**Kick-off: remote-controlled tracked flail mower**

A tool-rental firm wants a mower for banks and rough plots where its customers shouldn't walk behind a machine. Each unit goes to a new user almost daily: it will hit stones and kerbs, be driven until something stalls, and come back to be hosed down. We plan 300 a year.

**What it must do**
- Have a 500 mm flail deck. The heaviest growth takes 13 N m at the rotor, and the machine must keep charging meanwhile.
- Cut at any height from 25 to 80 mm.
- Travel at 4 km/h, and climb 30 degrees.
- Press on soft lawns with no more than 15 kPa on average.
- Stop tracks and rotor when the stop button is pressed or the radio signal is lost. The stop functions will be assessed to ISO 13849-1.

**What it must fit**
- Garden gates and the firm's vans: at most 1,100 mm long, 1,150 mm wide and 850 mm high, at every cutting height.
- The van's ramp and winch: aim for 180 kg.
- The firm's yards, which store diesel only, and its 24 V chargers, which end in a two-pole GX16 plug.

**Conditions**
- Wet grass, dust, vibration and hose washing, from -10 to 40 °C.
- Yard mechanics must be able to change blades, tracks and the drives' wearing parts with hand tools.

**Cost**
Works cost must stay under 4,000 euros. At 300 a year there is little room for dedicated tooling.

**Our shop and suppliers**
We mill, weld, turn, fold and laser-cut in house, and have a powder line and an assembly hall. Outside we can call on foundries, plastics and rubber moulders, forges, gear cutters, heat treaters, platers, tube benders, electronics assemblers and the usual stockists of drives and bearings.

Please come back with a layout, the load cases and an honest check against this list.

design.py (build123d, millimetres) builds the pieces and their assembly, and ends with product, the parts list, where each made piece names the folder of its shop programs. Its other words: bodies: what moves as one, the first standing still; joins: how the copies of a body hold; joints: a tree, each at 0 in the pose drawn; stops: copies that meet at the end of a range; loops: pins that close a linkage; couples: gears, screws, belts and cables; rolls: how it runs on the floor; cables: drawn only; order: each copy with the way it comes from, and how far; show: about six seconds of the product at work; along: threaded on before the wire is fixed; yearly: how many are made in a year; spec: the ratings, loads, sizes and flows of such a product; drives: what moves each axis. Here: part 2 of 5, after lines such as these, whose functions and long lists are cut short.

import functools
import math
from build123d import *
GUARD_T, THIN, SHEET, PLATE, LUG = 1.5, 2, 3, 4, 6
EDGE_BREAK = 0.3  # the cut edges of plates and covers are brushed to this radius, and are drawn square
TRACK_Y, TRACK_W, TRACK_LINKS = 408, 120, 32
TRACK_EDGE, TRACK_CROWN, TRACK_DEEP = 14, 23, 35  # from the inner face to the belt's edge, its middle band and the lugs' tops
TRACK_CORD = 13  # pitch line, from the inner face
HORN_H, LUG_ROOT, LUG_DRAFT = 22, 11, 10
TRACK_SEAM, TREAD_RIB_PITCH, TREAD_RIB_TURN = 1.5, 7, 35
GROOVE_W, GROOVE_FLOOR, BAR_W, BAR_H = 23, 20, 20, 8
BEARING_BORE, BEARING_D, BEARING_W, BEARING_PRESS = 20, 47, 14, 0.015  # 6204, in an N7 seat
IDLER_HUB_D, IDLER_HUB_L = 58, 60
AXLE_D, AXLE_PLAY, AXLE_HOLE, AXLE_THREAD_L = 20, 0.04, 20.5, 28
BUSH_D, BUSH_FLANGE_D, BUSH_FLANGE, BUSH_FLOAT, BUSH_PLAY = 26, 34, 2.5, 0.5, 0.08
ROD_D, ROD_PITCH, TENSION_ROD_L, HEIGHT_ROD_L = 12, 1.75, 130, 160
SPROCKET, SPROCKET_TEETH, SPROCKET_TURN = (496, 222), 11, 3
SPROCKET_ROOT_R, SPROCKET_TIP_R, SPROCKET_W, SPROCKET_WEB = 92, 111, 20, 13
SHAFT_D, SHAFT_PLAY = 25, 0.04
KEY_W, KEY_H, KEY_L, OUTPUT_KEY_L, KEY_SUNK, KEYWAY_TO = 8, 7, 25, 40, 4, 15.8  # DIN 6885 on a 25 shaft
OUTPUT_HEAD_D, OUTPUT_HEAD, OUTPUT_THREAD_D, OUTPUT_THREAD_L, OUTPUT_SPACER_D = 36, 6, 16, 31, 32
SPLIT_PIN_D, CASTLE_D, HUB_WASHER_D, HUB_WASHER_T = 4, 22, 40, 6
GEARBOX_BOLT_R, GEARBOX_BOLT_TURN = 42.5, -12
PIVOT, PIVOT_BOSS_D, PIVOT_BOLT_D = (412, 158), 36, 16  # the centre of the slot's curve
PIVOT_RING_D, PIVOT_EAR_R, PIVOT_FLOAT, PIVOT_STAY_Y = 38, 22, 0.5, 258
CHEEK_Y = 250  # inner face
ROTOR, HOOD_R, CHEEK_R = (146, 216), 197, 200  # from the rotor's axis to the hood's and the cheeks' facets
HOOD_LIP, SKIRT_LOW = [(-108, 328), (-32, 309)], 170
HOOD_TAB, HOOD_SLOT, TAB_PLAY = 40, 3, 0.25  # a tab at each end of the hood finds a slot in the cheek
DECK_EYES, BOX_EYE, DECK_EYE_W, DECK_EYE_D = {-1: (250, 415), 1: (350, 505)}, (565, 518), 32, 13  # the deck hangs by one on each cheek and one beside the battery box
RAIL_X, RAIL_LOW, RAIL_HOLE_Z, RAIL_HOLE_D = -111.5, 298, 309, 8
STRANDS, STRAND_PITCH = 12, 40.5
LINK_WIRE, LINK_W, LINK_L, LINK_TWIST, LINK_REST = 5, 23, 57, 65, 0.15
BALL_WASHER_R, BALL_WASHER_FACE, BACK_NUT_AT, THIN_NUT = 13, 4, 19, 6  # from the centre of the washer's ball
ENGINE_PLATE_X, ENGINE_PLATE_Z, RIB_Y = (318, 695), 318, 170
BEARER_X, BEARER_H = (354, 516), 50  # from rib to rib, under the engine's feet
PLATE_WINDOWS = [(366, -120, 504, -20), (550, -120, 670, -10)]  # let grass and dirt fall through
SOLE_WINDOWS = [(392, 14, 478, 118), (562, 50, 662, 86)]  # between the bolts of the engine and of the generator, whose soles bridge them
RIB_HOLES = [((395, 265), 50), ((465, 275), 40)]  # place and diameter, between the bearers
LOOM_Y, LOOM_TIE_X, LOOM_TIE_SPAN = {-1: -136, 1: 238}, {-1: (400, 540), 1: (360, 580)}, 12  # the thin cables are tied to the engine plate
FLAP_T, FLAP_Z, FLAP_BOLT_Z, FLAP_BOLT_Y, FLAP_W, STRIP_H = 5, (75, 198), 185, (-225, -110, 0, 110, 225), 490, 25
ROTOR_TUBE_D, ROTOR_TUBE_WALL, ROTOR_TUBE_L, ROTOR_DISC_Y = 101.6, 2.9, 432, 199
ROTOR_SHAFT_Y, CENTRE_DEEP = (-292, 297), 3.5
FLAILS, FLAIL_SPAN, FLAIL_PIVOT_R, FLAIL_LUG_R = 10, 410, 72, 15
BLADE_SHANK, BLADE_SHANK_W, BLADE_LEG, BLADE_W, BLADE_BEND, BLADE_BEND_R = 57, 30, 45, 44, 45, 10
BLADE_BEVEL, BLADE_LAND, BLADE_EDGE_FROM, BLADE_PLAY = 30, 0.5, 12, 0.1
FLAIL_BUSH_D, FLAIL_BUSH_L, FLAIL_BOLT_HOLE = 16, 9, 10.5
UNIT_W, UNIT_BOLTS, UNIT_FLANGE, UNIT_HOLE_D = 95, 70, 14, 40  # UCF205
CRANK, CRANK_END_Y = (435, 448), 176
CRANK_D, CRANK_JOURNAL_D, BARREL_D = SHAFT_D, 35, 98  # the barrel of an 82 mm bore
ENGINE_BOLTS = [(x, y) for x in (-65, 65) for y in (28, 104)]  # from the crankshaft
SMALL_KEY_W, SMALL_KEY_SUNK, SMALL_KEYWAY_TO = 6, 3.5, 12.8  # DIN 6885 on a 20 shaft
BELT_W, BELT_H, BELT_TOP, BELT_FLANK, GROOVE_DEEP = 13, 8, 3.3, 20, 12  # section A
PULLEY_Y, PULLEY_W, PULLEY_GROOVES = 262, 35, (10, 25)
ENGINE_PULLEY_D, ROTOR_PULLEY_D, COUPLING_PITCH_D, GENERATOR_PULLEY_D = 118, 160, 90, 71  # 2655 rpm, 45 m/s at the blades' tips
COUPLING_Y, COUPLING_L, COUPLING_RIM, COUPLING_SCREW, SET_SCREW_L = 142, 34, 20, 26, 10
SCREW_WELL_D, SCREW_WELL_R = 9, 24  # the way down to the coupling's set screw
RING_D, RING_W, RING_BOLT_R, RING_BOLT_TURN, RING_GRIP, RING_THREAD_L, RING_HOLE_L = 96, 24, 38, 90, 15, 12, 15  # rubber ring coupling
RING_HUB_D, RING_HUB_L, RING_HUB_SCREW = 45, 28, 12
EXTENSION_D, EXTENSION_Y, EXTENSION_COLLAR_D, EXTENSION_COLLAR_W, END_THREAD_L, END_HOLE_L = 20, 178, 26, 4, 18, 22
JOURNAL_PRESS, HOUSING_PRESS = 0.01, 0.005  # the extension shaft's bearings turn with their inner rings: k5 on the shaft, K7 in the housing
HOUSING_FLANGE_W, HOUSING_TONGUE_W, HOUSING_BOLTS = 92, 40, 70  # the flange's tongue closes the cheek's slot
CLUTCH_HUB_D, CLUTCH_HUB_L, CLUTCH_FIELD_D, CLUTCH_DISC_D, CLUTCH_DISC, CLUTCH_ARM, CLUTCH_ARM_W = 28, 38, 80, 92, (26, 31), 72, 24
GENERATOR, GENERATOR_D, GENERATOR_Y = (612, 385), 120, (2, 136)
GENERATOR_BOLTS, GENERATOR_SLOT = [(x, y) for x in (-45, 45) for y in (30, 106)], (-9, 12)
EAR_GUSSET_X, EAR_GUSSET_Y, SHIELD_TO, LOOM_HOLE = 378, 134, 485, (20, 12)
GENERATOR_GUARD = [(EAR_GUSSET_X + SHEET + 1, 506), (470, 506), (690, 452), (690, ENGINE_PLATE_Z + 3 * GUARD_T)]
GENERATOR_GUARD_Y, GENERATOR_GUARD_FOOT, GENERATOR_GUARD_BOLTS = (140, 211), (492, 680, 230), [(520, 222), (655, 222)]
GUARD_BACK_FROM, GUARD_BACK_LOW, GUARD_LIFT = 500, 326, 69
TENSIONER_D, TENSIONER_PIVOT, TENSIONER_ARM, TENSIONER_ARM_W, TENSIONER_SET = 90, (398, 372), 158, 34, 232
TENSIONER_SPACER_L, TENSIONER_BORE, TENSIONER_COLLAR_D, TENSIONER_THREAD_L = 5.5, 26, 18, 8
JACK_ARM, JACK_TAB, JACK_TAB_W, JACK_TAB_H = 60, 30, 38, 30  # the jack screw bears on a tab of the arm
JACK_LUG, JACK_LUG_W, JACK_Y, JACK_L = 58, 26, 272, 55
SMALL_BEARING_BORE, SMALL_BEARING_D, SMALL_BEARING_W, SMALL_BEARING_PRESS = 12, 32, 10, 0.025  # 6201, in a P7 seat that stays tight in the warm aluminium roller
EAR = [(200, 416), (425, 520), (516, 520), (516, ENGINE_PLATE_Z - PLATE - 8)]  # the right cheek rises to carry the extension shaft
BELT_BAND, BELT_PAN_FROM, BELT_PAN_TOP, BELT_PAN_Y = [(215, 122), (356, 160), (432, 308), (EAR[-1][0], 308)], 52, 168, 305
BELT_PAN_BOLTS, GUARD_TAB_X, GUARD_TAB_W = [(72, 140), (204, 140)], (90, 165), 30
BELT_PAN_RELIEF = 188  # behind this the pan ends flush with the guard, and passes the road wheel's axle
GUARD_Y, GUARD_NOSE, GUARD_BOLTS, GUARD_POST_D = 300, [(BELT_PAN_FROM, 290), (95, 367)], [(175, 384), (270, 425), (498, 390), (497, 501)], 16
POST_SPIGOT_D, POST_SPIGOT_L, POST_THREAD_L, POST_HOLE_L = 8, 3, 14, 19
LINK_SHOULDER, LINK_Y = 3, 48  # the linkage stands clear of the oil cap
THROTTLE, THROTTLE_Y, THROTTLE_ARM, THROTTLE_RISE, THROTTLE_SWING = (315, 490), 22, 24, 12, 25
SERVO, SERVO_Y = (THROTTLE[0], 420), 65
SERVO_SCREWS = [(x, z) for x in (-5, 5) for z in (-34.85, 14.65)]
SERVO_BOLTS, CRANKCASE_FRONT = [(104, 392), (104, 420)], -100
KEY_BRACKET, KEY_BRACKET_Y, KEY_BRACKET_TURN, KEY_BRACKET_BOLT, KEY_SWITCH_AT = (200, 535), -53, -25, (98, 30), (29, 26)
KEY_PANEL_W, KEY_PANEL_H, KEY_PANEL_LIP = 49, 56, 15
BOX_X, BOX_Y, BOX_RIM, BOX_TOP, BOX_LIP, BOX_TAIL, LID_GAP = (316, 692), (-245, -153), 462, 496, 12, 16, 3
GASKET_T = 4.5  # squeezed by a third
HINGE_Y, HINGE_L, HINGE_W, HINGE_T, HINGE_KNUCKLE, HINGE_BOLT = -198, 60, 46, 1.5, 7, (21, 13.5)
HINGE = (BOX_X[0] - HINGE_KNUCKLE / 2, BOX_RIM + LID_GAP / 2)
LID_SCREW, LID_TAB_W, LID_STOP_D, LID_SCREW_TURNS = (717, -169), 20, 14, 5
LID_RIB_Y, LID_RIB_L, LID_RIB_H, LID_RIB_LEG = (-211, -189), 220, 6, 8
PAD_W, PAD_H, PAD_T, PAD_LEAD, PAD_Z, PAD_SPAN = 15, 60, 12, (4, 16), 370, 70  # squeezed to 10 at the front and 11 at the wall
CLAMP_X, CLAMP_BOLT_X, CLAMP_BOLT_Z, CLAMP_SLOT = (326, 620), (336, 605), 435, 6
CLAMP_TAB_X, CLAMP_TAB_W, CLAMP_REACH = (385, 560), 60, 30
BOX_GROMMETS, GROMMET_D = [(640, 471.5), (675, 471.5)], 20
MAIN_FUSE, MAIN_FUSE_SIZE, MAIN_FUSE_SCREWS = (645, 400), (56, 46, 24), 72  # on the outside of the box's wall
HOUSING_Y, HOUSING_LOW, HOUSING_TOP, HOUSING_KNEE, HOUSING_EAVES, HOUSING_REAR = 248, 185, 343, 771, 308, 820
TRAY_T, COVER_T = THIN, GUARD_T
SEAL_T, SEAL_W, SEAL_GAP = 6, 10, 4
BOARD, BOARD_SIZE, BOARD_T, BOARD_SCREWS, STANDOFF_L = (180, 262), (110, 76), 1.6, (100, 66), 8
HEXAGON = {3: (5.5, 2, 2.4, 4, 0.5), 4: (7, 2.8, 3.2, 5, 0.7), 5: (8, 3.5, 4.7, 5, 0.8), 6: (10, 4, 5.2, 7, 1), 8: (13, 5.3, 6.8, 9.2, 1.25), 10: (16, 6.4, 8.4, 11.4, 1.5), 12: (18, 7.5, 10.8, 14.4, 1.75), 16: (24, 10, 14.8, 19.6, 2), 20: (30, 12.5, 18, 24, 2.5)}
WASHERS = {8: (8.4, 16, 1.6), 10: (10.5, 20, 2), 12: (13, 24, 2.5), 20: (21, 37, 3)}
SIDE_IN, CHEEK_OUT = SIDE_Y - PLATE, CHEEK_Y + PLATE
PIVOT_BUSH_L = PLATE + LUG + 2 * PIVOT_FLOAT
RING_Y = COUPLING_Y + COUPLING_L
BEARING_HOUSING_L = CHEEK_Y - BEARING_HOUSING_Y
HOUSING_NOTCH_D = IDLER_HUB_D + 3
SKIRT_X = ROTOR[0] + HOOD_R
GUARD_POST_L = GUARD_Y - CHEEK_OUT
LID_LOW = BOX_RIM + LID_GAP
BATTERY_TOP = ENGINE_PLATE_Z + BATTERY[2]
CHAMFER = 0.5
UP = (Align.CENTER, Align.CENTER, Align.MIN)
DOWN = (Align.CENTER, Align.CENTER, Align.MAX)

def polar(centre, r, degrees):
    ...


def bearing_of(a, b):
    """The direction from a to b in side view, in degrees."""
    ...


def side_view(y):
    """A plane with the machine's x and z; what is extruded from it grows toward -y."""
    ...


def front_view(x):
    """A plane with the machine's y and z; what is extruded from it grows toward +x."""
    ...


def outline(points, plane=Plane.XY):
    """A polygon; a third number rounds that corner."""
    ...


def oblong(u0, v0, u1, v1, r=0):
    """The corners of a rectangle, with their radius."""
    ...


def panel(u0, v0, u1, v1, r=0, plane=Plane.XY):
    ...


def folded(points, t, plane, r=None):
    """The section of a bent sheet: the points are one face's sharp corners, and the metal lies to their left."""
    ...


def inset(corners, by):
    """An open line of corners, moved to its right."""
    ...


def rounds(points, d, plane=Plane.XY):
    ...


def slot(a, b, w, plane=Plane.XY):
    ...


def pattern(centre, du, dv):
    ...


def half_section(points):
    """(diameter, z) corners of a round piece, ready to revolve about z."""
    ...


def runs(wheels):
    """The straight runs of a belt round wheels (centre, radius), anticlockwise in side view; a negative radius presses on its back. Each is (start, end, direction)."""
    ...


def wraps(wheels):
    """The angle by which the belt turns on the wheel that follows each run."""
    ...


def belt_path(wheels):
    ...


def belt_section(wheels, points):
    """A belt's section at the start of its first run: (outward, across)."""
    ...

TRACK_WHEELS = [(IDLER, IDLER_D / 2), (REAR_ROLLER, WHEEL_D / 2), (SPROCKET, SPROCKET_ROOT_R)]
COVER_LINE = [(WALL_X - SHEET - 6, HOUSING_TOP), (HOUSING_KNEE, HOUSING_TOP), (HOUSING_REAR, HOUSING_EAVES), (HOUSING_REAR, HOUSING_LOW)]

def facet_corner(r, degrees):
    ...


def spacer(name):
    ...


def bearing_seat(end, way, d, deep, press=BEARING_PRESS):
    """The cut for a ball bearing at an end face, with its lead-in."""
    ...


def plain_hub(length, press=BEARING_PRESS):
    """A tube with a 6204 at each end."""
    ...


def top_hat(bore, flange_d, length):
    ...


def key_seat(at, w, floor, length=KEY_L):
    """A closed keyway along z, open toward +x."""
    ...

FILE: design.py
def make_hood():
    corners = [(SKIRT_X, SKIRT_LOW)] + [facet_corner(HOOD_R, a) for a in (15, 45, 75, 105, 135)]
    foot = polar(corners[-1], (corners[-1][1] - HOOD_LIP[1][1]) / math.sin(math.radians(60)), 240)
    with BuildPart() as hood:
        extrude(folded(corners + [foot, HOOD_LIP[0]], THIN, side_view(CHEEK_Y)), 2 * CHEEK_Y)
        extrude(panel(ROTOR[0] - HOOD_TAB / 2, -CHEEK_OUT, ROTOR[0] + HOOD_TAB / 2, CHEEK_OUT, 0, Plane.XY.offset(ROTOR[1] + HOOD_R)), -THIN)
        extrude(rounds([(y, FLAP_BOLT_Z) for y in FLAP_BOLT_Y], 6.6, front_view(SKIRT_X)), -THIN, mode=Mode.SUBTRACT)
    return hood.part


STRAND_Y = [(k - (STRANDS - 1) / 2) * STRAND_PITCH for k in range(STRANDS)]


def make_curtain_rail():
    with BuildPart() as rail:
        extrude(panel(-CHEEK_Y, RAIL_LOW, CHEEK_Y, HOOD_LIP[0][1]), SHEET)
        extrude(rounds([(y, RAIL_HOLE_Z) for y in STRAND_Y], RAIL_HOLE_D), SHEET, mode=Mode.SUBTRACT)
    return rail.part


LOOM_TIES = [(x, LOOM_Y[side]) for side in LOOM_Y for x in LOOM_TIE_X[side]]


def make_engine_plate():
    with BuildPart() as plate:
        extrude(outline([(ENGINE_PLATE_X[0], -CHEEK_Y), (ENGINE_PLATE_X[1], -CHEEK_Y, 4), (ENGINE_PLATE_X[1], CHEEK_Y, 30), (ENGINE_PLATE_X[0], CHEEK_Y)]), PLATE)
        extrude(rounds([(CRANK[0] + x, y) for x, y in ENGINE_BOLTS], 12), PLATE, mode=Mode.SUBTRACT)
        for x, y in GENERATOR_BOLTS:  # slots to tension the generator's belt
            extrude(slot(*[(GENERATOR[0] + x + end, y) for end in GENERATOR_SLOT], 9), PLATE, mode=Mode.SUBTRACT)
        extrude(rounds(GENERATOR_GUARD_BOLTS, 6.6), PLATE, mode=Mode.SUBTRACT)
        extrude(rounds([(x, y + way * LOOM_TIE_SPAN / 2) for x, y in LOOM_TIES for way in (-1, 1)], 4.5), PLATE, mode=Mode.SUBTRACT)
        for window in PLATE_WINDOWS + SOLE_WINDOWS:
            extrude(panel(*window, 12), PLATE, mode=Mode.SUBTRACT)
        extrude(rounds([(BOX_X[1] - 30, BOX_Y[1] - 7)], 6), PLATE, mode=Mode.SUBTRACT)  # drains the battery box
    return plate.part


def make_plate_rib():  # the output shafts draw out under it
    top, knee = ENGINE_PLATE_Z - PLATE, facet_corner(HOOD_R, 15)
    on_facet = polar(knee, (top - 12 - knee[1]) / math.sin(math.radians(60)), 120)
    with BuildPart() as rib:
        extrude(outline([(on_facet[0] + 10, top), on_facet, knee, (SKIRT_X, 215), (380, 215, 20), (ENGINE_PLATE_X[1] - 10, top - 20, 6), (ENGINE_PLATE_X[1] - 10, top)]), PLATE)
        for point, d in RIB_HOLES:
            extrude(rounds([point], d), PLATE, mode=Mode.SUBTRACT)
    return rib.part


def make_plate_bearer():
    with BuildPart() as bearer:
        extrude(panel(PLATE / 2 - RIB_Y, -BEARER_H, RIB_Y - PLATE / 2, 0), PLATE)
    return bearer.part


def make_ear_gusset():  # props the right cheek's ear, and is the front wall of the generator's drive
    (wide, high), low, top = LOOM_HOLE, ENGINE_PLATE_Z, GENERATOR_GUARD[0][1]
    with BuildPart() as gusset:
        extrude(outline([(EAR_GUSSET_Y, low), (CHEEK_Y - wide, low), (CHEEK_Y - wide, low + high, 6), (CHEEK_Y, low + high), (CHEEK_Y, top - 14),
                         (GENERATOR_GUARD_Y[1] + 3, top, 10), (EAR_GUSSET_Y, top, 4)]), SHEET)
    return gusset.part


def make_coupling_shield():  # closes the generator's drive under the bearing housing, and boxes the ear in
    (wide, high), y = LOOM_HOLE, GENERATOR_GUARD_Y[1] + GUARD_T + 1
    with BuildPart() as shield:
        extrude(folded([(EAR_GUSSET_X + SHEET, y), (SHIELD_TO, y), (SHIELD_TO, CHEEK_Y)], THIN, Plane.XY.offset(ENGINE_PLATE_Z)), CRANK[1] - ENGINE_PLATE_Z)
        extrude(rounds([CRANK], HOUSING_NOTCH_D, side_view(y + THIN)), THIN, mode=Mode.SUBTRACT)
        extrude(panel(CHEEK_Y - wide, ENGINE_PLATE_Z - high, CHEEK_Y + wide, ENGINE_PLATE_Z + high, 6, front_view(SHIELD_TO)), -THIN, mode=Mode.SUBTRACT)
    return shield.part


def make_pivot_ring():  # doubles the cheek at its pivot
    with BuildPart() as ring:
        with BuildSketch():
            Circle(PIVOT_RING_D / 2)
            Circle(BUSH_D / 2 + 0.15, mode=Mode.SUBTRACT)
        extrude(amount=LUG)
    return ring.part


def make_pivot_bush():
    return top_hat(PIVOT_BOLT_D + 0.5, BUSH_FLANGE_D, PIVOT_BUSH_L)


def make_height_eye():
    return spacer("Height eye")


def make_eye_sleeve():
    return spacer("Eye sleeve")


def make_stud_spacer():
    return spacer("Stud spacer")


def make_stud_collar():
    return spacer("Stud collar")


FLAP_CORNERS, FLAP_HOLES, FLAP_HOLE_D = oblong(-FLAP_W / 2, FLAP_Z[0], FLAP_W / 2, FLAP_Z[1], 5), [(y, FLAP_BOLT_Z) for y in FLAP_BOLT_Y], 7


def make_rear_flap():
    with BuildPart() as flap:
        extrude(outline(FLAP_CORNERS), FLAP_T)
        extrude(rounds(FLAP_HOLES, FLAP_HOLE_D), FLAP_T, mode=Mode.SUBTRACT)
    return flap.part


def make_flap_strip():
    with BuildPart() as strip:
        extrude(panel(-FLAP_W / 2, FLAP_BOLT_Z - STRIP_H / 2, FLAP_W / 2, FLAP_BOLT_Z + STRIP_H / 2, 3), SHEET)
        extrude(rounds(FLAP_HOLES, 6.6), SHEET, mode=Mode.SUBTRACT)
    return strip.part


# ---------------------------------------------------------------- rotor and belt drives
ROTOR_SHAFT_L = ROTOR_SHAFT_Y[1] - ROTOR_SHAFT_Y[0]
ROTOR_KEY_AT = PULLEY_Y + PULLEY_W / 2 - ROTOR_SHAFT_Y[0]
EXTENSION_L = CHEEK_Y + CLUTCH_HUB_L - 1 - EXTENSION_Y
EXTENSION_KEYS = (2 + KEY_L / 2, EXTENSION_L - 6 - KEY_L / 2)
JOURNAL_D, JOURNAL_TO = BEARING_BORE + JOURNAL_PRESS, CHEEK_Y - EXTENSION_Y
RING_BOLTS = [polar((0, 0), RING_BOLT_R, RING_BOLT_TURN + 120 * k) for k in range(3)]
TENSIONER_COLLAR_Y = CHEEK_OUT + LUG + TENSIONER_SPACER_L
TENSIONER_STACK = 2 * SMALL_BEARING_W + TENSIONER_SPACER_L
TENSIONER_SEATS = (TENSIONER_COLLAR_Y + SMALL_BEARING_W - PULLEY_Y, PULLEY_Y + PULLEY_W - TENSIONER_COLLAR_Y - SMALL_BEARING_W - TENSIONER_SPACER_L)


def make_rotor_shaft():  # bright bar 25 h7 for the UCF205 units
    with BuildPart() as shaft:
        Cylinder(SHAFT_D / 2, ROTOR_SHAFT_L, align=UP)
        chamfer(shaft.edges().filter_by(GeomType.CIRCLE), 1)
        Cone(CENTRE_DEEP * math.tan(math.radians(30)), 0, CENTRE_DEEP, align=UP, mode=Mode.SUBTRACT)
        extrude(key_seat(ROTOR_KEY_AT, KEY_W, SHAFT_D / 2 - KEY_SUNK), KEY_H, mode=Mode.SUBTRACT)
    return shaft.part


def make_rotor_tube():
    with BuildPart() as tube:
        Cylinder(ROTOR_TUBE_D / 2, ROTOR_TUBE_L)
        Cylinder(ROTOR_TUBE_D / 2 - ROTOR_TUBE_WALL, ROTOR_TUBE_L, mode=Mode.SUBTRACT)
    return tube.part


def make_rotor_disc():
    with BuildPart() as disc:
        with BuildSketch():
            Circle(ROTOR_TUBE_D / 2 - ROTOR_TUBE_WALL - 0.2)
            Circle(SHAFT_D / 2 + 0.15, mode=Mode.SUBTRACT)
            with GridLocations(54, 0, 2, 1):  # vents
                Circle(3, mode=Mode.SUBTRACT)
        extrude(amount=PLATE)
    return disc.part


def make_flail_lug():
    with BuildPart() as lug:
        with BuildSketch():
            add(outline([p for run in runs([((ROTOR_TUBE_D / 2 - 15, 0), FLAIL_LUG_R + 6), ((FLAIL_PIVOT_R, 0), FLAIL_LUG_R)]) for p in run[:2]]))
            Circle(ROTOR_TUBE_D / 2, mode=Mode.SUBTRACT)
            with Locations((FLAIL_PIVOT_R, 0)):
                Circle(FLAIL_LUG_R)
                Circle(FLAIL_BOLT_HOLE / 2, mode=Mode.SUBTRACT)
        extrude(amount=LUG)
    return lug.part


def shank_plane():
    """The back of a blade's shank, from its bolt hole outward; the cutting leg lies on z = 0."""
    (x, z), out, into = polar((0, 0), BLADE_SHANK, 180 - BLADE_BEND), polar((0, 0), 1, -BLADE_BEND), polar((0, 0), 1, 90 - BLADE_BEND)
    return Plane((x, 0, z), (out[0], 0, out[1]), (into[0], 0, into[1]))


def make_blade_blank():
    heel = polar((0, 0), BLADE_SHANK, 180 - BLADE_BEND)
    with BuildPart() as blade:
        extrude(folded([heel, (0, 0), (BLADE_LEG, 0)], PLATE, Plane.XZ, BLADE_BEND_R), BLADE_SHANK_W / 2, both=True)
        extrude(panel(BLADE_EDGE_FROM, -BLADE_W / 2, BLADE_LEG, BLADE_W / 2), PLATE)
        extrude(rounds([(0, 0)], BLADE_SHANK_W, shank_plane()), PLATE)
        extrude(rounds([(0, 0)], FLAIL_BUSH_D + 0.5, shank_plane()), PLATE, mode=Mode.SUBTRACT)
    return blade.part


def make_flail_blade():
    run = (PLATE - BLADE_LAND) / math.tan(math.radians(BLADE_BEVEL))
    with BuildPart() as blade:
        add(make_blade_blank())
        for side in (-1, 1):  # both edges cut, so that one blade serves either side of a pair
            edge = side * BLADE_W / 2
            extrude(outline([(edge, BLADE_LAND), (edge, PLATE), (edge - side * run, PLATE)], front_view(BLADE_EDGE_FROM)), BLADE_LEG, mode=Mode.SUBTRACT)
    return blade.part


def make_flail_bush():
    return spacer("Flail bush")


def make_extension_shaft():  # the clutch's bolt draws hub, bearings and sleeve up against the collar
    d, collar = EXTENSION_D - SHAFT_PLAY, RING_HUB_L + EXTENSION_COLLAR_W
    with BuildPart() as shaft:
        revolve(half_section([(0, 0), (d - 2, 0), (d, 1), (d, RING_HUB_L), (EXTENSION_COLLAR_D, RING_HUB_L), (EXTENSION_COLLAR_D, collar),
                              (JOURNAL_D, collar), (JOURNAL_D, JOURNAL_TO - 1), (d, JOURNAL_TO), (d, EXTENSION_L - 1), (d - 2, EXTENSION_L), (0, EXTENSION_L)]))
        for at in EXTENSION_KEYS:
            extrude(key_seat(at, SMALL_KEY_W, EXTENSION_D / 2 - SMALL_KEY_SUNK), KEY_H, mode=Mode.SUBTRACT)
        with Locations((0, 0, EXTENSION_L)):
            Hole(4, END_THREAD_L)
            Hole(3.4, END_HOLE_L)
    return shaft.part


def make_bearing_housing():
    return plain_hub(BEARING_HOUSING_L, HOUSING_PRESS)


def make_housing_flange():
    half, tongue, top = HOUSING_FLANGE_W / 2, HOUSING_TONGUE_W / 2, EAR[1][1] - CRANK[1] - 3
    with BuildPart() as flange:
        extrude(outline([(-half, -half, 8), (half, -half, 8), (half, half, 8), (tongue, half, 6), (tongue, top, 4), (-tongue, top, 4), (-tongue, half, 6), (-half, half, 8)]), LUG)
        extrude(rounds([(0, 0)], IDLER_HUB_D + 0.4), LUG, mode=Mode.SUBTRACT)
        extrude(rounds(pattern((0, 0), HOUSING_BOLTS, HOUSING_BOLTS), 9), LUG, mode=Mode.SUBTRACT)
    return flange.part


def make_housing_sleeve():
    return spacer("Housing sleeve")


def groove_corners(pitch_d, z):
    """A groove for an A-section V-belt: (diameter, z)."""
    top, floor = pitch_d + 2 * BELT_TOP, BELT_W / 2 - GROOVE_DEEP * math.tan(math.radians(BELT_FLANK))
    return [(top, z - BELT_W / 2), (top - 2 * GROOVE_DEEP, z - floor), (top - 2 * GROOVE_DEEP, z + floor), (top, z + BELT_W / 2)]


def small_keyway():
    return panel(0, -SMALL_KEY_W / 2, SMALL_KEYWAY_TO, SMALL_KEY_W / 2)


def make_coupling():  # keyed to the crankshaft: it drives the generator's belt, and the rubber ring is bolted to its face
    rim = COUPLING_PITCH_D / 2 + BELT_TOP
    with BuildPart() as coupling:
        Cylinder(rim, COUPLING_L, align=UP)
        revolve(half_section(groove_corners(COUPLING_PITCH_D, COUPLING_RIM / 2)), mode=Mode.SUBTRACT)
        Cylinder(CRANK_D / 2, COUPLING_L, align=UP, mode=Mode.SUBTRACT)
        extrude(panel(0, -KEY_W / 2, KEYWAY_TO, KEY_W / 2), COUPLING_L, mode=Mode.SUBTRACT)
        extrude(rounds([(0, COUPLING_SCREW)], 8, Plane.XZ), rim, mode=Mode.SUBTRACT)
        extrude(rounds([(0, COUPLING_SCREW)], SCREW_WELL_D, Plane.XZ.offset(SCREW_WELL_R)), rim, mode=Mode.SUBTRACT)
        with Locations(*[(*p, COUPLING_L) for p in RING_BOLTS]):
            Hole(4, RING_THREAD_L)
            Hole(3.4, RING_HOLE_L)
    return coupling.part


def make_tensioner_roller():
    with BuildPart() as roller:
        Cylinder(TENSIONER_D / 2 + BELT_TOP, PULLEY_W, align=UP)
        chamfer(roller.edges().filter_by(GeomType.CIRCLE), CHAMFER)
        for z in PULLEY_GROOVES:
            revolve(half_section(groove_corners(TENSIONER_D, z)), mode=Mode.SUBTRACT)
        Cylinder(TENSIONER_BORE / 2, PULLEY_W, align=UP, mode=Mode.SUBTRACT)
        revolve(bearing_seat(0, -1, SMALL_BEARING_D, TENSIONER_SEATS[0], SMALL_BEARING_PRESS), mode=Mode.SUBTRACT)
        revolve(bearing_seat(PULLEY_W, 1, SMALL_BEARING_D, TENSIONER_SEATS[1], SMALL_BEARING_PRESS), mode=Mode.SUBTRACT)
    return roller.part


def make_tensioner_arm():  # from its pivot
    ends, edge = [(0, 0), (TENSIONER_ARM, 0)], TENSIONER_ARM_W / 2
    with BuildPart() as arm:
        extrude(slot(*ends, TENSIONER_ARM_W), LUG)
        extrude(folded([(edge - 1, 0), (JACK_TAB, 0), (JACK_TAB, JACK_TAB_H)], LUG, front_view(JACK_ARM - JACK_TAB_W / 2)), JACK_TAB_W)
        extrude(rounds(ends, SMALL_BEARING_BORE + 0.3), LUG, mode=Mode.SUBTRACT)
    return arm.part


def tensioner_axle_corners():
    """From the nut's end: lead-in, M12 thread, the land for the bearings, the collar, and the spigot that is welded into the arm."""
    d, land, spigot = SMALL_BEARING_BORE, TENSIONER_SPACER_L + TENSIONER_STACK - 1, 1 - LUG
    end = land + CHAMFER + TENSIONER_THREAD_L
    return [(d - 2, end), (d, end - 1), (d, land + CHAMFER), (d - AXLE_PLAY, land), (d - AXLE_PLAY, TENSIONER_SPACER_L), (TENSIONER_COLLAR_D, TENSIONER_SPACER_L),
            (TENSIONER_COLLAR_D, 0), (d, 0), (d, spigot)]


def make_tensioner_axle():
    corners = tensioner_axle_corners()
    with BuildPart() as axle:
        revolve(half_section([(0, corners[0][1]), *corners, (0, corners[-1][1])]))
    return axle.part


def make_jack_lug():  # from the cheek
    axis, half = JACK_Y - CHEEK_OUT, JACK_LUG_W / 2
    with BuildPart() as lug:
        extrude(outline([(0, -half), (axis + half, -half, 8), (axis + half, half, 8), (0, half)]), LUG)
        extrude(rounds([(axis, 0)], 11), LUG, mode=Mode.SUBTRACT)
    return lug.part


def make_tensioner_spacer():
    return spacer("Tensioner spacer")


def guard_sheet(corners, closing, y, reach_y):
    """A face outside y, with a flange from each run of corners in to reach_y; closing completes the face's outline."""
    inner = inset(corners, 2 * GUARD_T)
    with BuildPart() as guard:
        extrude(outline(inner + closing(inner), side_view(y + GUARD_T)), GUARD_T)
        for a, b in zip(inner, inner[1:]):
            way = bearing_of(a, b)
            start, along, out = polar(a, 1, way), polar((0, 0), 1, way), polar((0, 0), 1, way + 90)
            edge = Plane((start[0], y + GUARD_T, start[1]), (out[0], 0, out[1]), (along[0], 0, along[1]))
            deep = (y + GUARD_T - reach_y) * -edge.y_dir.Y
            extrude(folded([(-1, 0), (2 * GUARD_T, 0), (2 * GUARD_T, deep)][:: 1 if deep > 0 else -1], GUARD_T, edge), math.dist(a, b) - 2)
    return guard.part

def make_belt_guard():  # drops in from above, until its tabs stand in the pan's slots
    floor, face = BELT_BAND[0][1] + THIN + TAB_PLAY, side_view(GUARD_Y + GUARD_T)
    edge = [(BELT_PAN_FROM, floor), *GUARD_NOSE, *EAR[1:-1], (EAR[-1][0], BELT_BAND[-1][1] + THIN)]
    with BuildPart() as guard:
        add(guard_sheet(edge, lambda inner: [(inner[-1][0], BELT_BAND[-1][1]), BELT_BAND[2], (*BELT_BAND[1], 10), (BELT_BAND[0][0] + 8, floor)], GUARD_Y, CHEEK_OUT + 1))
        for x in GUARD_TAB_X:
            extrude(panel(x - GUARD_TAB_W / 2, floor - 8, x + GUARD_TAB_W / 2, floor + 8, 4, face), GUARD_T)
        extrude(rounds(GUARD_BOLTS, 9, face), GUARD_T, mode=Mode.SUBTRACT)
    return guard.part


def make_belt_band():  # welded on edge to the cheek, under the belts' lower run
    with BuildPart() as band:
        extrude(folded(BELT_BAND, THIN, side_view(GUARD_Y - 0.5)), GUARD_Y - 0.5 - CHEEK_OUT)
    return band.part


def make_belt_pan():  # under the rotor's pulley; it also covers the cheek's slot, and comes off to let the rotor out
    (rear, low), y = BELT_BAND[0], GUARD_Y + GUARD_T / 2
    with BuildPart() as pan:
        extrude(folded([(CHEEK_OUT, BELT_PAN_TOP), (CHEEK_OUT, low), (BELT_PAN_Y, low)], THIN, front_view(BELT_PAN_FROM + 2 * GUARD_T)), rear - 1 - BELT_PAN_FROM - 2 * GUARD_T)
        with BuildSketch(Plane.XY.offset(low)):
            with Locations(*[(x, y) for x in GUARD_TAB_X]):
                Rectangle(GUARD_TAB_W + 2, GUARD_T + 2 * TAB_PLAY)
            add(panel(BELT_PAN_RELIEF, GUARD_Y + GUARD_T, rear + 10, BELT_PAN_Y + 10, 2))
        extrude(amount=THIN, mode=Mode.SUBTRACT)
        extrude(rounds(BELT_PAN_BOLTS, 7, side_view(CHEEK_OUT + THIN)), THIN, mode=Mode.SUBTRACT)
    return pan.part


def make_guard_post():
    with BuildPart() as post:
        revolve(half_section([(0, -POST_SPIGOT_L), (POST_SPIGOT_D - 2 * CHAMFER, -POST_SPIGOT_L), (POST_SPIGOT_D, CHAMFER - POST_SPIGOT_L), (POST_SPIGOT_D, 0), (GUARD_POST_D, 0),
                              (GUARD_POST_D, GUARD_POST_L - CHAMFER), (GUARD_POST_D - 2 * CHAMFER, GUARD_POST_L), (0, GUARD_POST_L)]))
        with Locations((0, 0, GUARD_POST_L)):
            Hole(4, POST_THREAD_L)
            Hole(3.4, POST_HOLE_L)
    return post.part


def make_generator_guard():  # lifts clear of the bearing housing, and draws out to the rear
    (reach, y), (x0, x1, toe), low = GENERATOR_GUARD_Y, GENERATOR_GUARD_FOOT, GENERATOR_GUARD[-1][1]
    notch, under = HOUSING_NOTCH_D / 2, CRANK[1] - 28
    with BuildPart() as guard:
        add(guard_sheet(GENERATOR_GUARD, lambda inner: [(CRANK[0] + notch, low), (CRANK[0] + notch, under), (inner[0][0], under, 4)], y, reach))
        extrude(slot(CRANK, (CRANK[0], low), 2 * notch, side_view(y + GUARD_T)), GUARD_T, mode=Mode.SUBTRACT)
        extrude(folded([(y, low + GUARD_T), (y, ENGINE_PLATE_Z), (toe, ENGINE_PLATE_Z)], GUARD_T, front_view(x0)), x1 - x0)
        extrude(rounds(GENERATOR_GUARD_BOLTS, 7, Plane.XY.offset(ENGINE_PLATE_Z)), GUARD_T, mode=Mode.SUBTRACT)
    return guard.part


def make_guard_back():  # the generator guard's inner side, from the engine's side cover to the rear
    _, knee, eaves, _ = GENERATOR_GUARD
    top = knee[1] + (GUARD_BACK_FROM - knee[0]) * math.tan(math.radians(bearing_of(knee, eaves)))
    with BuildPart() as back:
        extrude(outline([(GUARD_BACK_FROM, GUARD_BACK_LOW, 4), (eaves[0], GUARD_BACK_LOW), eaves, (GUARD_BACK_FROM, top)]), GUARD_T)
        extrude(panel(GENERATOR[0] + GENERATOR_SLOT[0] - 10, ENGINE_PLATE_Z - 10, GENERATOR[0] + GENERATOR_SLOT[1] + 10, GENERATOR[1] + 10, 10), GUARD_T, mode=Mode.SUBTRACT)
    return back.part


# ---------------------------------------------------------------- battery box and engine fittings
def hinge_bolts(up):
    return [(HINGE_Y + side * HINGE_BOLT[0], HINGE[1] + up * HINGE_BOLT[1]) for side in (-1, 1)]


MAIN_FUSE_HOLES = [(MAIN_FUSE[0] + way * MAIN_FUSE_SCREWS / 2, MAIN_FUSE[1]) for way in (-1, 1)]


def lid_tab(z):
    """Box and lid each have one at the rear, for the lid's screw."""
    x, y = LID_SCREW
    with BuildSketch(Plane.XY.offset(z)) as tab:
        add(outline([(BOX_X[1] + BOX_TAIL - 1, y - LID_TAB_W / 2), (x + LID_TAB_W / 2, y - LID_TAB_W / 2, 8), (x + LID_TAB_W / 2, y + LID_TAB_W / 2, 8), (BOX_X[1] + BOX_TAIL - 1, y + LID_TAB_W / 2)]))
        add(rounds([LID_SCREW], 7), mode=Mode.SUBTRACT)
    return tab.sketch


def make_battery_box():
    (front, rear), (near, far), bend = BOX_X, BOX_Y, BOX_RIM - 2 * THIN
    with BuildPart() as box:
        extrude(folded([(front, far - THIN), (front, near), (rear, near), (rear, far - THIN)], THIN, Plane.XY.offset(ENGINE_PLATE_Z)), bend - 1 - ENGINE_PLATE_Z)
        extrude(panel(near + 2 * THIN + 1, bend - 2, far - THIN, BOX_RIM, 0, front_view(front)), THIN)
        extrude(folded([(near + THIN, bend - 2), (near + THIN, BOX_RIM), (near - BOX_LIP, BOX_RIM)], THIN, front_view(front + 2 * THIN + 1)), rear - front - 4 * THIN - 2)
        extrude(folded([(rear + BOX_TAIL, BOX_RIM), (rear - THIN, BOX_RIM), (rear - THIN, bend - 2)], THIN, side_view(far - THIN)), far - near - 3 * THIN - 1)
        extrude(lid_tab(BOX_RIM - THIN), THIN)
        extrude(rounds(hinge_bolts(-1), 5.5, front_view(front)), THIN, mode=Mode.SUBTRACT)
    return box.part


def make_box_wall():  # the side toward the engine
    with BuildPart() as wall:
        extrude(panel(BOX_X[0], ENGINE_PLATE_Z, BOX_X[1], BOX_TOP), THIN)
        extrude(rounds(BOX_GROMMETS, GROMMET_D), THIN, mode=Mode.SUBTRACT)
        extrude(rounds(MAIN_FUSE_HOLES, 5.5), THIN, mode=Mode.SUBTRACT)
        for x in CLAMP_BOLT_X:  # slots, so that the clamp can be pressed down on the batteries
            extrude(slot((x, CLAMP_BOLT_Z - CLAMP_SLOT / 2), (x, CLAMP_BOLT_Z + CLAMP_SLOT / 2), 6.6), THIN, mode=Mode.SUBTRACT)
    return wall.part


def make_lifting_strap():  # stands on the engine plate, against the box's wall
    (x, z), half = BOX_EYE, DECK_EYE_W / 2
    with BuildPart() as strap:
        extrude(outline([(x - half, ENGINE_PLATE_Z), (x + half, ENGINE_PLATE_Z), (x + half, z + half, 15), (x - half, z + half, 15)]), LUG)
        extrude(rounds([BOX_EYE], DECK_EYE_D), LUG, mode=Mode.SUBTRACT)
    return strap.part


def make_box_lid():  # the gaps along its hinge and the wall vent the batteries
    front, rear, near, far, bend = BOX_X[0], BOX_X[1] + THIN, BOX_Y[0], BOX_Y[1] - THIN - 1.5, 2 * THIN + 0.5
    with BuildPart() as lid:
        extrude(folded([(BOX_X[1] + BOX_TAIL, LID_LOW + THIN), (rear, LID_LOW + THIN), (rear, BOX_TOP), (front, BOX_TOP), (front, LID_LOW)], THIN, side_view(far)), far - near - bend)
        extrude(folded([(far, BOX_TOP), (near, BOX_TOP), (near, LID_LOW + THIN), (near - BOX_LIP, LID_LOW + THIN)], THIN, front_view(front + bend)), rear - front - 2 * bend)
        extrude(lid_tab(LID_LOW), THIN)
        extrude(rounds(hinge_bolts(1), 5.5, front_view(front)), THIN, mode=Mode.SUBTRACT)
    return lid.part


def make_lid_rib():  # carries the open lid's load round the bend to the hinge
    x, z = BOX_X[0] + THIN, BOX_TOP - THIN
    with BuildPart() as rib:
        extrude(outline([(x, LID_LOW + 2), (x + LID_RIB_LEG, LID_LOW + 2, 3), (x + LID_RIB_LEG, z - LID_RIB_H, 2), (x + LID_RIB_L, z - LID_RIB_H, 3), (x + LID_RIB_L, z), (x, z, THIN + 0.5)]), PLATE)
    return rib.part


def make_lid_stop():  # the lid's screw tightens on it
    with BuildPart() as ring:
        Cylinder(LID_STOP_D / 2, LID_GAP, align=UP)
        Hole(3.5)
    return ring.part


def gasket_corners():
    (front, rear), (near, far) = BOX_X, BOX_Y
    outside = [(front + 5, near - BOX_LIP), (rear - 5, near - BOX_LIP), (rear + BOX_TAIL, near + 5), (rear + BOX_TAIL, far - 3)]
    return outside + [(rear + 2, far - 3), (rear + 2, near + 5), (rear - 5, near - 2), (front + 5, near - 2)]


def make_lid_gasket():
    with BuildPart() as gasket:
        extrude(outline(gasket_corners()), GASKET_T)
    return gasket.part


def make_battery_clamp():  # a tab bears on each battery, between its poles
    wall = BOX_Y[1] - THIN
    with BuildPart() as clamp:
        extrude(panel(CLAMP_X[0], CLAMP_BOLT_Z - 15, CLAMP_X[1], CLAMP_BOLT_Z + 15, 0, side_view(wall)), THIN)
        for x in CLAMP_TAB_X:
            extrude(folded([(wall, CLAMP_BOLT_Z), (wall, BATTERY_TOP + THIN), (wall - CLAMP_REACH, BATTERY_TOP + THIN)], THIN, front_view(x)), CLAMP_TAB_W)
        extrude(rounds([(x, CLAMP_BOLT_Z) for x in CLAMP_BOLT_X], 7, side_view(wall)), THIN, mode=Mode.SUBTRACT)
    return clamp.part


def make_battery_pad():  # in profile, from the wall that it is glued to; the battery slides down its ramp
    (ramp, run), top = PAD_LEAD, PAD_H / 2
    with BuildPart() as pad:
        extrude(outline([(0, -top), (PAD_T, -top), (PAD_T, top - run), (PAD_T - ramp, top), (0, top)]), PAD_W / 2, both=True)
    return pad.part


def make_key_bracket():
    with BuildPart() as bracket:
        extrude(folded([(10, KEY_PANEL_W), (0, KEY_PANEL_W), (0, 0), (10, 0)], SHEET, side_view(KEY_PANEL_H)), KEY_PANEL_H)
        extrude(outline([(10, 0), (108, 16, 6), (111, 42, 6), (64, 52), (10, KEY_PANEL_H)]), SHEET)
        extrude(outline([(10, 0), (KEY_PANEL_LIP, 0, 4), (KEY_PANEL_LIP, KEY_PANEL_H, 4), (10, KEY_PANEL_H)], Plane.XY.offset(KEY_PANEL_W)), -SHEET)
        extrude(rounds([KEY_BRACKET_BOLT], 9), SHEET, mode=Mode.SUBTRACT)
        extrude(rounds([KEY_SWITCH_AT], 19.5, Plane.YZ), SHEET, mode=Mode.SUBTRACT)
    return bracket.part


def make_servo_bracket():
    face, low = CRANK[0] + CRANKCASE_FRONT, SERVO[1] - 42
    with BuildPart() as bracket:
        extrude(folded([(SERVO[0] - 16, SERVO_Y), (face, SERVO_Y), (face, SERVO_BOLTS[0][0] + 10)], THIN, Plane.XY.offset(low)), 64)
        extrude(panel(SERVO[0] - 10.3, SERVO[1] - 30.6, SERVO[0] + 10.3, SERVO[1] + 10.4, 0, side_view(SERVO_Y + THIN)), THIN, mode=Mode.SUBTRACT)
        extrude(rounds([(SERVO[0] + x, SERVO[1] + z) for x, z in SERVO_SCREWS], 3.4, side_view(SERVO_Y + THIN)), THIN, mode=Mode.SUBTRACT)
        extrude(rounds(SERVO_BOLTS, 6.6, front_view(face)), -THIN, mode=Mode.SUBTRACT)
    return bracket.part


def make_throttle_link():
    ends = [(0, 0), (0, THROTTLE[1] - SERVO[1])]
    with BuildPart() as link:
        extrude(slot(*ends, 11), THIN)
        extrude(rounds(ends, 4.1), THIN, mode=Mode.SUBTRACT)
    return link.part


def make_control_board():
    with BuildPart() as board:
        with BuildSketch():
            Rectangle(*BOARD_SIZE)
            with GridLocations(*BOARD_SCREWS, 2, 2):
                Circle(1.6, mode=Mode.SUBTRACT)
        extrude(amount=BOARD_T)
    return board.part


# ---------------------------------------------------------------- bought: standard parts
def hexagon(d, height):
    flats = HEXAGON[d][0]
    corner, cut = flats / math.cos(math.radians(30)), 0.062 * flats
    with BuildPart() as head:
        with BuildSketch():
            RegularPolygon(corner / 2, 6)
        extrude(amount=height)
        revolve(half_section([(0, 0), (flats - 0.02, 0), (corner + 0.02, cut), (corner + 0.02, height - cut), (flats - 0.02, height), (0, height)]), mode=Mode.INTERSECT)
    return head.part


def make_bolt(d, length):
    with BuildPart() as bolt:
        Cylinder(d / 2, length, align=DOWN)
        chamfer(bolt.edges().sort_by(Axis.Z)[0], 0.6)
        add(hexagon(d, HEXAGON[d][1]))
    return bolt.part


def make_nut(d, height=None):
    with BuildPart() as nut:
        add(hexagon(d, height or HEXAGON[d][2]))
        Hole(d / 2)
    return nut.part


def make_lock_nut(d):
    flats, _, height, overall, _ = HEXAGON[d]
    with BuildPart() as nut:
        add(hexagon(d, height))
        with Locations((0, 0, height)):
            Cone(0.47 * flats, 0.4 * flats, overall - height, align=UP)
        Hole(d / 2)
    return nut.part


def make_washer(d):
    bore, outside, t = WASHERS[d]
    with BuildPart() as washer:
        Cylinder(outside / 2, t, align=UP)
        Hole(bore / 2)
    return washer.part


def make_pan_screw(d, length):
    head, height = {3: (5.6, 2.4), 5: (9.5, 3.7)}[d]
    with BuildPart() as screw:
        revolve(half_section([(0, -length), (0.8 * d, -length), (d, 0.1 * d - length), (d, 0), (head, 0), (head, 0.45 * height), (0.57 * head, height), (0, height)]))
        with Locations((0, 0, height)):
            for turn in (0, 90):
                Box(0.5 * head, 0.2 * d, height, rotation=(0, 0, turn), mode=Mode.SUBTRACT)
    return screw.part


def make_cap_screw(d, length):
    with BuildPart() as screw:
        Cylinder(d / 2, length, align=DOWN)
        chamfer(screw.edges().sort_by(Axis.Z)[0], 0.6)
        Cylinder(HEXAGON[d][0] / 2, d, align=UP)
        with BuildSketch(Plane.XY.offset(d)):
            RegularPolygon(0.375 * d, 6, major_radius=False)
        extrude(amount=-d / 2, mode=Mode.SUBTRACT)
    return screw.part


def make_set_screw(d, length):
    with BuildPart() as screw:
        Cylinder(d / 2, length, align=DOWN)
        chamfer(screw.edges().sort_by(Axis.Z)[0], 0.6)
        with BuildSketch():
            RegularPolygon(0.29 * d, 6)
        extrude(amount=-0.39 * length, mode=Mode.SUBTRACT)
    return screw.part


def make_rod(length):
    with BuildPart() as rod:
        Cylinder(ROD_D / 2, length, align=DOWN)
        chamfer(rod.edges().sort_by(Axis.Z)[0], 0.6)
    return rod.part


def make_ring(bore, outside, width):
    with BuildPart() as ring:
        Cylinder(outside / 2, width, align=UP)
        Hole(bore / 2)
    return ring.part


def make_key(w, h, length=KEY_L):
    with BuildPart() as key:
        extrude(key_seat(0, w, 0, length), h)
    return key.part


def make_sprocket_key():  # square-ended
    with BuildPart() as key:
        Box(KEY_L, KEY_W, KEY_H, align=UP)
        chamfer(key.edges(), EDGE_BREAK)
    return key.part


def make_hub_washer():
    with BuildPart() as washer:
        Cylinder(HUB_WASHER_D / 2, HUB_WASHER_T, align=UP)
        Hole(OUTPUT_THREAD_D / 2 + 0.5)
    return washer.part


def make_castle_nut():
    with BuildPart() as nut:
        add(hexagon(16, 13))
        Cylinder(CASTLE_D / 2, 19, align=UP)
        Hole(8)
        with Locations((0, 0, 13)):
            for turn in (0, 60, 120):
                Box(30, 4.5, 6, rotation=(0, 0, turn), align=UP, mode=Mode.SUBTRACT)
    return nut.part


def make_split_pin():  # through the castle nut, its legs bent apart
    with BuildPart() as pin:
        Cylinder(1.8, CASTLE_D + 3, align=DOWN)
        with Locations(Location((0, 0, 3), (0, 90, 0))):
            Torus(2.6, 1)
        for side in (-1, 1):
            extrude(slot((0, -CASTLE_D - 2), polar((0, -CASTLE_D - 2), 7, side * 60 - 90), 1.8, Plane.YZ), 1.5, both=True)
    return pin.part


def make_ball_washer():
    with BuildPart() as washer:
        Sphere(BALL_WASHER_R)
        with Locations((0, 0, -BALL_WASHER_FACE)):
            Cylinder(12, BALL_WASHER_R, align=DOWN, mode=Mode.INTERSECT)
        Cylinder(6.5, 3 * BALL_WASHER_R, mode=Mode.SUBTRACT)
    return washer.part


def make_grommet(t, ways, lip=2.5, hole=GROMMET_D):
    """For a panel t thick; each way through it is (diameter, x, y)."""
    flange = hole + 2 * lip
    with BuildPart() as grommet:
        revolve(half_section([(0, 2), (flange, 2, 0.8), (flange, 0), (hole, 0), (hole, -t), (flange, -t), (flange, -t - 2, 0.8), (0, -t - 2)]))
        for d, x, y in ways:
            with Locations((x, y)):
                Hole(d / 2)
    return grommet.part


def make_loom_tie():  # through two holes of the engine plate
    inside, band = LOOM_TIE_SPAN / 2 - 0.6, 1.2
    with BuildPart() as tie:
        extrude(panel(-inside - band, -PLATE - band, inside + band, 4 + band, 1.5 + band, Plane.YZ), 1.8, both=True)
        extrude(panel(-2.5, -PLATE - 5, 2.5, -PLATE, 0, Plane.YZ), 3, both=True)
        extrude(panel(-inside, -PLATE, inside, 4, 1.5, Plane.YZ), 3, both=True, mode=Mode.SUBTRACT)
    return tie.part


def make_cover_seal():  # stuck inside the control cover, where the edges of wall and tray press into it
    front, knee, eaves, foot = inset(COVER_LINE, COVER_T)
    with BuildPart() as seal:
        extrude(outline([front, (*knee, COVER_T), (*eaves, COVER_T), foot, *inset(COVER_LINE, COVER_T + SEAL_T)[::-1]], Plane.XZ), HOUSING_Y, both=True)
        extrude(panel(front[0] + 2 + SEAL_W, HOUSING_LOW + SEAL_W, HOUSING_REAR, HOUSING_TOP, 0, Plane.XZ), HOUSING_Y - SEAL_W, both=True, mode=Mode.SUBTRACT)
    return seal.part


def make_standoff():
    with BuildPart() as post:
        with BuildSketch():
            RegularPolygon(2.75, 6, major_radius=False)
        extrude(amount=STANDOFF_L)
        Cylinder(1.5, 6, align=DOWN)
        with Locations((0, 0, STANDOFF_L)):
            Hole(1.5, 6)
    return post.part


def make_link_screw():
    with BuildPart() as screw:
        revolve(half_section([(0, -3), (3, -3), (3, 0), (4, 0), (4, LINK_SHOULDER), (7, LINK_SHOULDER), (7, 6), (0, 6)]))
        with BuildSketch(Plane.XY.offset(6)):
            RegularPolygon(1.15, 6)
        extrude(amount=-1.5, mode=Mode.SUBTRACT)
    return screw.part


def make_quick_link():
    """Hangs from the middle of its wire's top; the screw gate is on the -x leg."""
    r, long = (LINK_W - LINK_WIRE) / 2, LINK_L - LINK_WIRE
    with BuildPart() as link:
        with BuildLine(Plane.XZ) as path:
            Line((-r, -r), (-r, r - long))
            ThreePointArc((-r, r - long), (0, -long), (r, r - long))
            Line((r, r - long), (r, -r))
            ThreePointArc((r, -r), (0, 0), (-r, -r))
        sweep(rounds([(-r, 0)], LINK_WIRE, Plane.XY.offset(-r)), path.wire())
        with BuildSketch(Plane.XY.offset(-long / 2 - 9)):
            with Locations((-r, 0)):
                RegularPolygon(4.6, 6, rotation=30)
        extrude(amount=19)
    return link.part


def make_unit_housing():  # UCF205
    with BuildPart() as housing:
        with BuildSketch():
            RectangleRounded(UNIT_W, UNIT_W, (UNIT_W - UNIT_BOLTS) / 2)
        extrude(amount=UNIT_FLANGE)
        fillet(housing.edges().group_by(Axis.Z)[-1], 1.5)
        with Locations((0, 0, UNIT_FLANGE)):
            Cone(33.5, 31.3, 13, align=UP)
        with Locations(Location((0, 0, 20), (90, 0, 0))):  # grease nipple
            Cylinder(3, 38, align=UP)
        Cylinder(26, 27, align=UP, mode=Mode.SUBTRACT)
        with GridLocations(UNIT_BOLTS, UNIT_BOLTS, 2, 2):
            Cylinder(6, 3 * UNIT_FLANGE, mode=Mode.SUBTRACT)
    return housing.part


def make_unit_outer_ring():
    with BuildPart() as ring:
        revolve(half_section([(33.8, 8.7), (44, 8.7), (44, 7.5), (52, 7.5), (52, 24.5), (44, 24.5), (44, 23.3), (33.8, 23.3)]))
    return ring.part


def make_unit_inner_ring():
    with BuildPart() as ring:
        revolve(half_section([(SHAFT_D, 1.7), (33.7, 1.7), (33.7, 35.2), (32.5, 35.8), (SHAFT_D, 35.8)]))
        for turn in (-100, 20):  # grub screws
            with Locations(Rot(0, 0, turn) * Location((16.85, 0, 30.8), (0, 90, 0))):
                Cylinder(3, 1.6, mode=Mode.SUBTRACT)
    return ring.part


def make_rotor_pulley():
    with BuildPart() as pulley:
        Cylinder(ROTOR_PULLEY_D / 2 + BELT_TOP, PULLEY_W, align=UP)
        for z in PULLEY_GROOVES:
            revolve(half_section(groove_corners(ROTOR_PULLEY_D, z)), mode=Mode.SUBTRACT)
        for face, web in ((0, PULLEY_GROOVES[0] - 6), (PULLEY_W, PULLEY_GROOVES[0] + 6)):
            revolve(half_section([(48, face), (52, web), (ROTOR_PULLEY_D - 32, web), (ROTOR_PULLEY_D - 28, face)]), mode=Mode.SUBTRACT)
        Hole(SHAFT_D / 2)
        extrude(panel(0, -KEY_W / 2, KEYWAY_TO, KEY_W / 2), PULLEY_W, mode=Mode.SUBTRACT)
        extrude(rounds([(0, PULLEY_GROOVES[0])], 8, Plane.XZ), ROTOR_PULLEY_D, mode=Mode.SUBTRACT)
    return pulley.part


def make_coupling_ring():  # it takes up the offset between crankshaft and extension shaft, and the diesel's beat
    with BuildPart() as ring:
        Cylinder(RING_D / 2, RING_W, align=UP)
        fillet(ring.edges().filter_by(GeomType.CIRCLE), 2)
        Hole(RING_HUB_D / 2)
        with Locations(*[(*p, RING_W) for p in RING_BOLTS]):
            CounterBoreHole(4.25, 7.25, RING_W - RING_GRIP)
        extrude(rounds([(0, EXTENSION_Y - RING_Y + RING_HUB_SCREW)], SCREW_WELL_D, Plane.XZ), RING_D, mode=Mode.SUBTRACT)
    return ring.part


def make_coupling_hub():
    with BuildPart() as hub:
        Cylinder(RING_HUB_D / 2, RING_HUB_L, align=UP)
        Hole(EXTENSION_D / 2)
        extrude(small_keyway(), RING_HUB_L, mode=Mode.SUBTRACT)
        extrude(rounds([(0, RING_HUB_SCREW)], 8, Plane.XZ), RING_HUB_D, mode=Mode.SUBTRACT)
    return hub.part


# The clutch is drawn from the bearing that its hub stands on. Its coil draws the pulley's armature to the rotor's disc;
# when the coil is dead, leaf springs pull the armature back on to a brake pad of the field
def make_clutch_rotor():
    with BuildPart() as rotor:
        Cylinder(CLUTCH_HUB_D / 2, CLUTCH_HUB_L, align=UP)
        extrude(rounds([(0, 0)], CLUTCH_DISC_D, Plane.XY.offset(CLUTCH_DISC[0])), CLUTCH_DISC[1] - CLUTCH_DISC[0])
        Hole(EXTENSION_D / 2)
        extrude(small_keyway(), CLUTCH_HUB_L, mode=Mode.SUBTRACT)
    return rotor.part


def make_clutch_field():  # it rides on a bearing of its own; the arm's rubber-bushed eye keeps it from turning
    with BuildPart() as field:
        extrude(rounds([(0, 0)], CLUTCH_FIELD_D, Plane.XY.offset(PLATE + 1)), CLUTCH_DISC[0] - PLATE - 1.3)
        extrude(slot((0, CLUTCH_FIELD_D / 2), (0, CLUTCH_ARM), CLUTCH_ARM_W, Plane.XY.offset(PLATE)), LUG)
        extrude(rounds([(0, 0)], CLUTCH_HUB_D + 0.1), CLUTCH_HUB_L, mode=Mode.SUBTRACT)
        extrude(rounds([(0, CLUTCH_ARM)], 9), CLUTCH_HUB_L, mode=Mode.SUBTRACT)
    return field.part


def make_engine_pulley():  # the clutch's output
    rim, back = ENGINE_PULLEY_D + 2 * BELT_TOP, PULLEY_Y - CHEEK_Y
    with BuildPart() as pulley:
        revolve(half_section([(CLUTCH_DISC_D + 2, back), (rim, back), (rim, back + PULLEY_W), (CLUTCH_FIELD_D, back + PULLEY_W), (CLUTCH_FIELD_D - 6, CLUTCH_HUB_L - 0.5),
                              (CLUTCH_HUB_D, CLUTCH_HUB_L - 0.5), (CLUTCH_HUB_D, CLUTCH_DISC[1]), (CLUTCH_DISC_D + 2, CLUTCH_DISC[1])]))
        for z in PULLEY_GROOVES:
            revolve(half_section(groove_corners(ENGINE_PULLEY_D, back + z)), mode=Mode.SUBTRACT)
    return pulley.part


def make_belt(wheels):
    top = BELT_W / 2 - 0.02
    low = top - BELT_H * math.tan(math.radians(BELT_FLANK))
    with BuildPart() as belt:
        sweep(belt_section(wheels, [(BELT_TOP - 0.02, -top), (BELT_TOP - 0.02, top), (BELT_TOP - BELT_H, low), (BELT_TOP - BELT_H, -low)]), belt_path(wheels))
    return belt.part


# ---------------------------------------------------------------- bought: track and track drive
def track_stations(shift):
    """A plane at each pitch of the track's inner face: x along it, z outward. Whole numbers lie on a sprocket tooth."""
    lines, turns, wheels = runs(TRACK_WHEELS), wraps(TRACK_WHEELS), TRACK_WHEELS[1:] + TRACK_WHEELS[:1]
    lengths = [v for line, turn, (_, r) in zip(lines, turns, wheels) for v in (math.dist(*line[:2]), math.radians(turn) * (r + TRACK_CORD))]
    tooth = SPROCKET_TURN + 2 * 360 / SPROCKET_TEETH
    first = sum(lengths[:3]) + math.radians(tooth - lines[1][2] + 90) * (SPROCKET_ROOT_R + TRACK_CORD)
    planes = []
    for k in range(TRACK_LINKS):
        s, i = (first + (k + shift) * sum(lengths) / TRACK_LINKS) % sum(lengths), 0
        while s > lengths[i]:
            s, i = s - lengths[i], i + 1
        (start, _, way), (centre, r) = lines[i // 2], wheels[i // 2]
        if i % 2:
            way += math.degrees(s / (r + TRACK_CORD))
        x, z = polar(centre, r, way - 90) if i % 2 else polar(start, s, way)
        along, out = polar((0, 0), 1, way), polar((0, 0), 1, way - 90)
        planes.append(Plane((x, 0, z), (along[0], 0, along[1]), (out[0], 0, out[1])))
    return planes


def track_lug():
    """Half of a chevron; it leans back and falls away toward the belt's edge."""
    root = [(-27, 59), (-25, 40), (-15, 26), (-9, 9), (8, 9), (13, 16), (26, 23), (24, 38), (11, 39), (1, 43), (-5, 59)]
    with BuildPart() as lug:
        extrude(outline(root, Plane.XY.offset(LUG_ROOT)), TRACK_DEEP - LUG_ROOT, taper=LUG_DRAFT)
        extrude(outline([(59, 19), (49, TRACK_DEEP), (59, TRACK_DEEP)], Plane.YZ), 30, both=True, mode=Mode.SUBTRACT)
        with Locations(Location((0, 30, TRACK_DEEP), (0, 0, TREAD_RIB_TURN))):  # fine ribs, aslant across the tread
            with GridLocations(0, TREAD_RIB_PITCH, 1, 7):
                Box(80, 2, 2, mode=Mode.SUBTRACT)
    return lug.part


def make_track():
    half = [(GROOVE_FLOOR, GROOVE_W / 2), (0, GROOVE_W / 2), (0, TRACK_W / 2), (TRACK_EDGE, TRACK_W / 2), (TRACK_CROWN, 18), (TRACK_CROWN, TRACK_SEAM), (TRACK_CROWN + TRACK_SEAM, TRACK_SEAM / 2)]
    with BuildPart() as core:  # a steel bar across the groove for the sprocket's teeth to pull on, with a guide horn at each end
        extrude(outline([(-13, 3), (13, 3), (6, -HORN_H), (-6, -HORN_H)], side_view(29)), 17)
        extrude(outline([(12, 3), (29, 3), (22, -HORN_H), (14, -HORN_H)], Plane.YZ), 13, both=True, mode=Mode.INTERSECT)
        mirror(about=Plane.XZ)
        extrude(panel(-BAR_W / 2, 0, BAR_W / 2, BAR_H, 0, Plane.XZ), GROOVE_W / 2 + 2, both=True)
    lug = track_lug()
    with BuildPart() as track:
        sweep(belt_section(TRACK_WHEELS, half + [(out, -y) for out, y in half[::-1]]), belt_path(TRACK_WHEELS))
        add([place.location * piece for piece in (lug, lug.mirror(Plane.XZ)) for place in track_stations(0.25)] + [place.location * core.part for place in track_stations(0.5)], clean=False)
        with Locations((SPROCKET[0], 0, 0)):  # the lugs flatten where they come down on the ground
            Box(2000, 2 * TRACK_W, 20, align=DOWN, mode=Mode.SUBTRACT)
    return track.part


GEARBOX_BOLTS = [polar((0, 0), GEARBOX_BOLT_R, GEARBOX_BOLT_TURN + 90 * k) for k in range(4)]
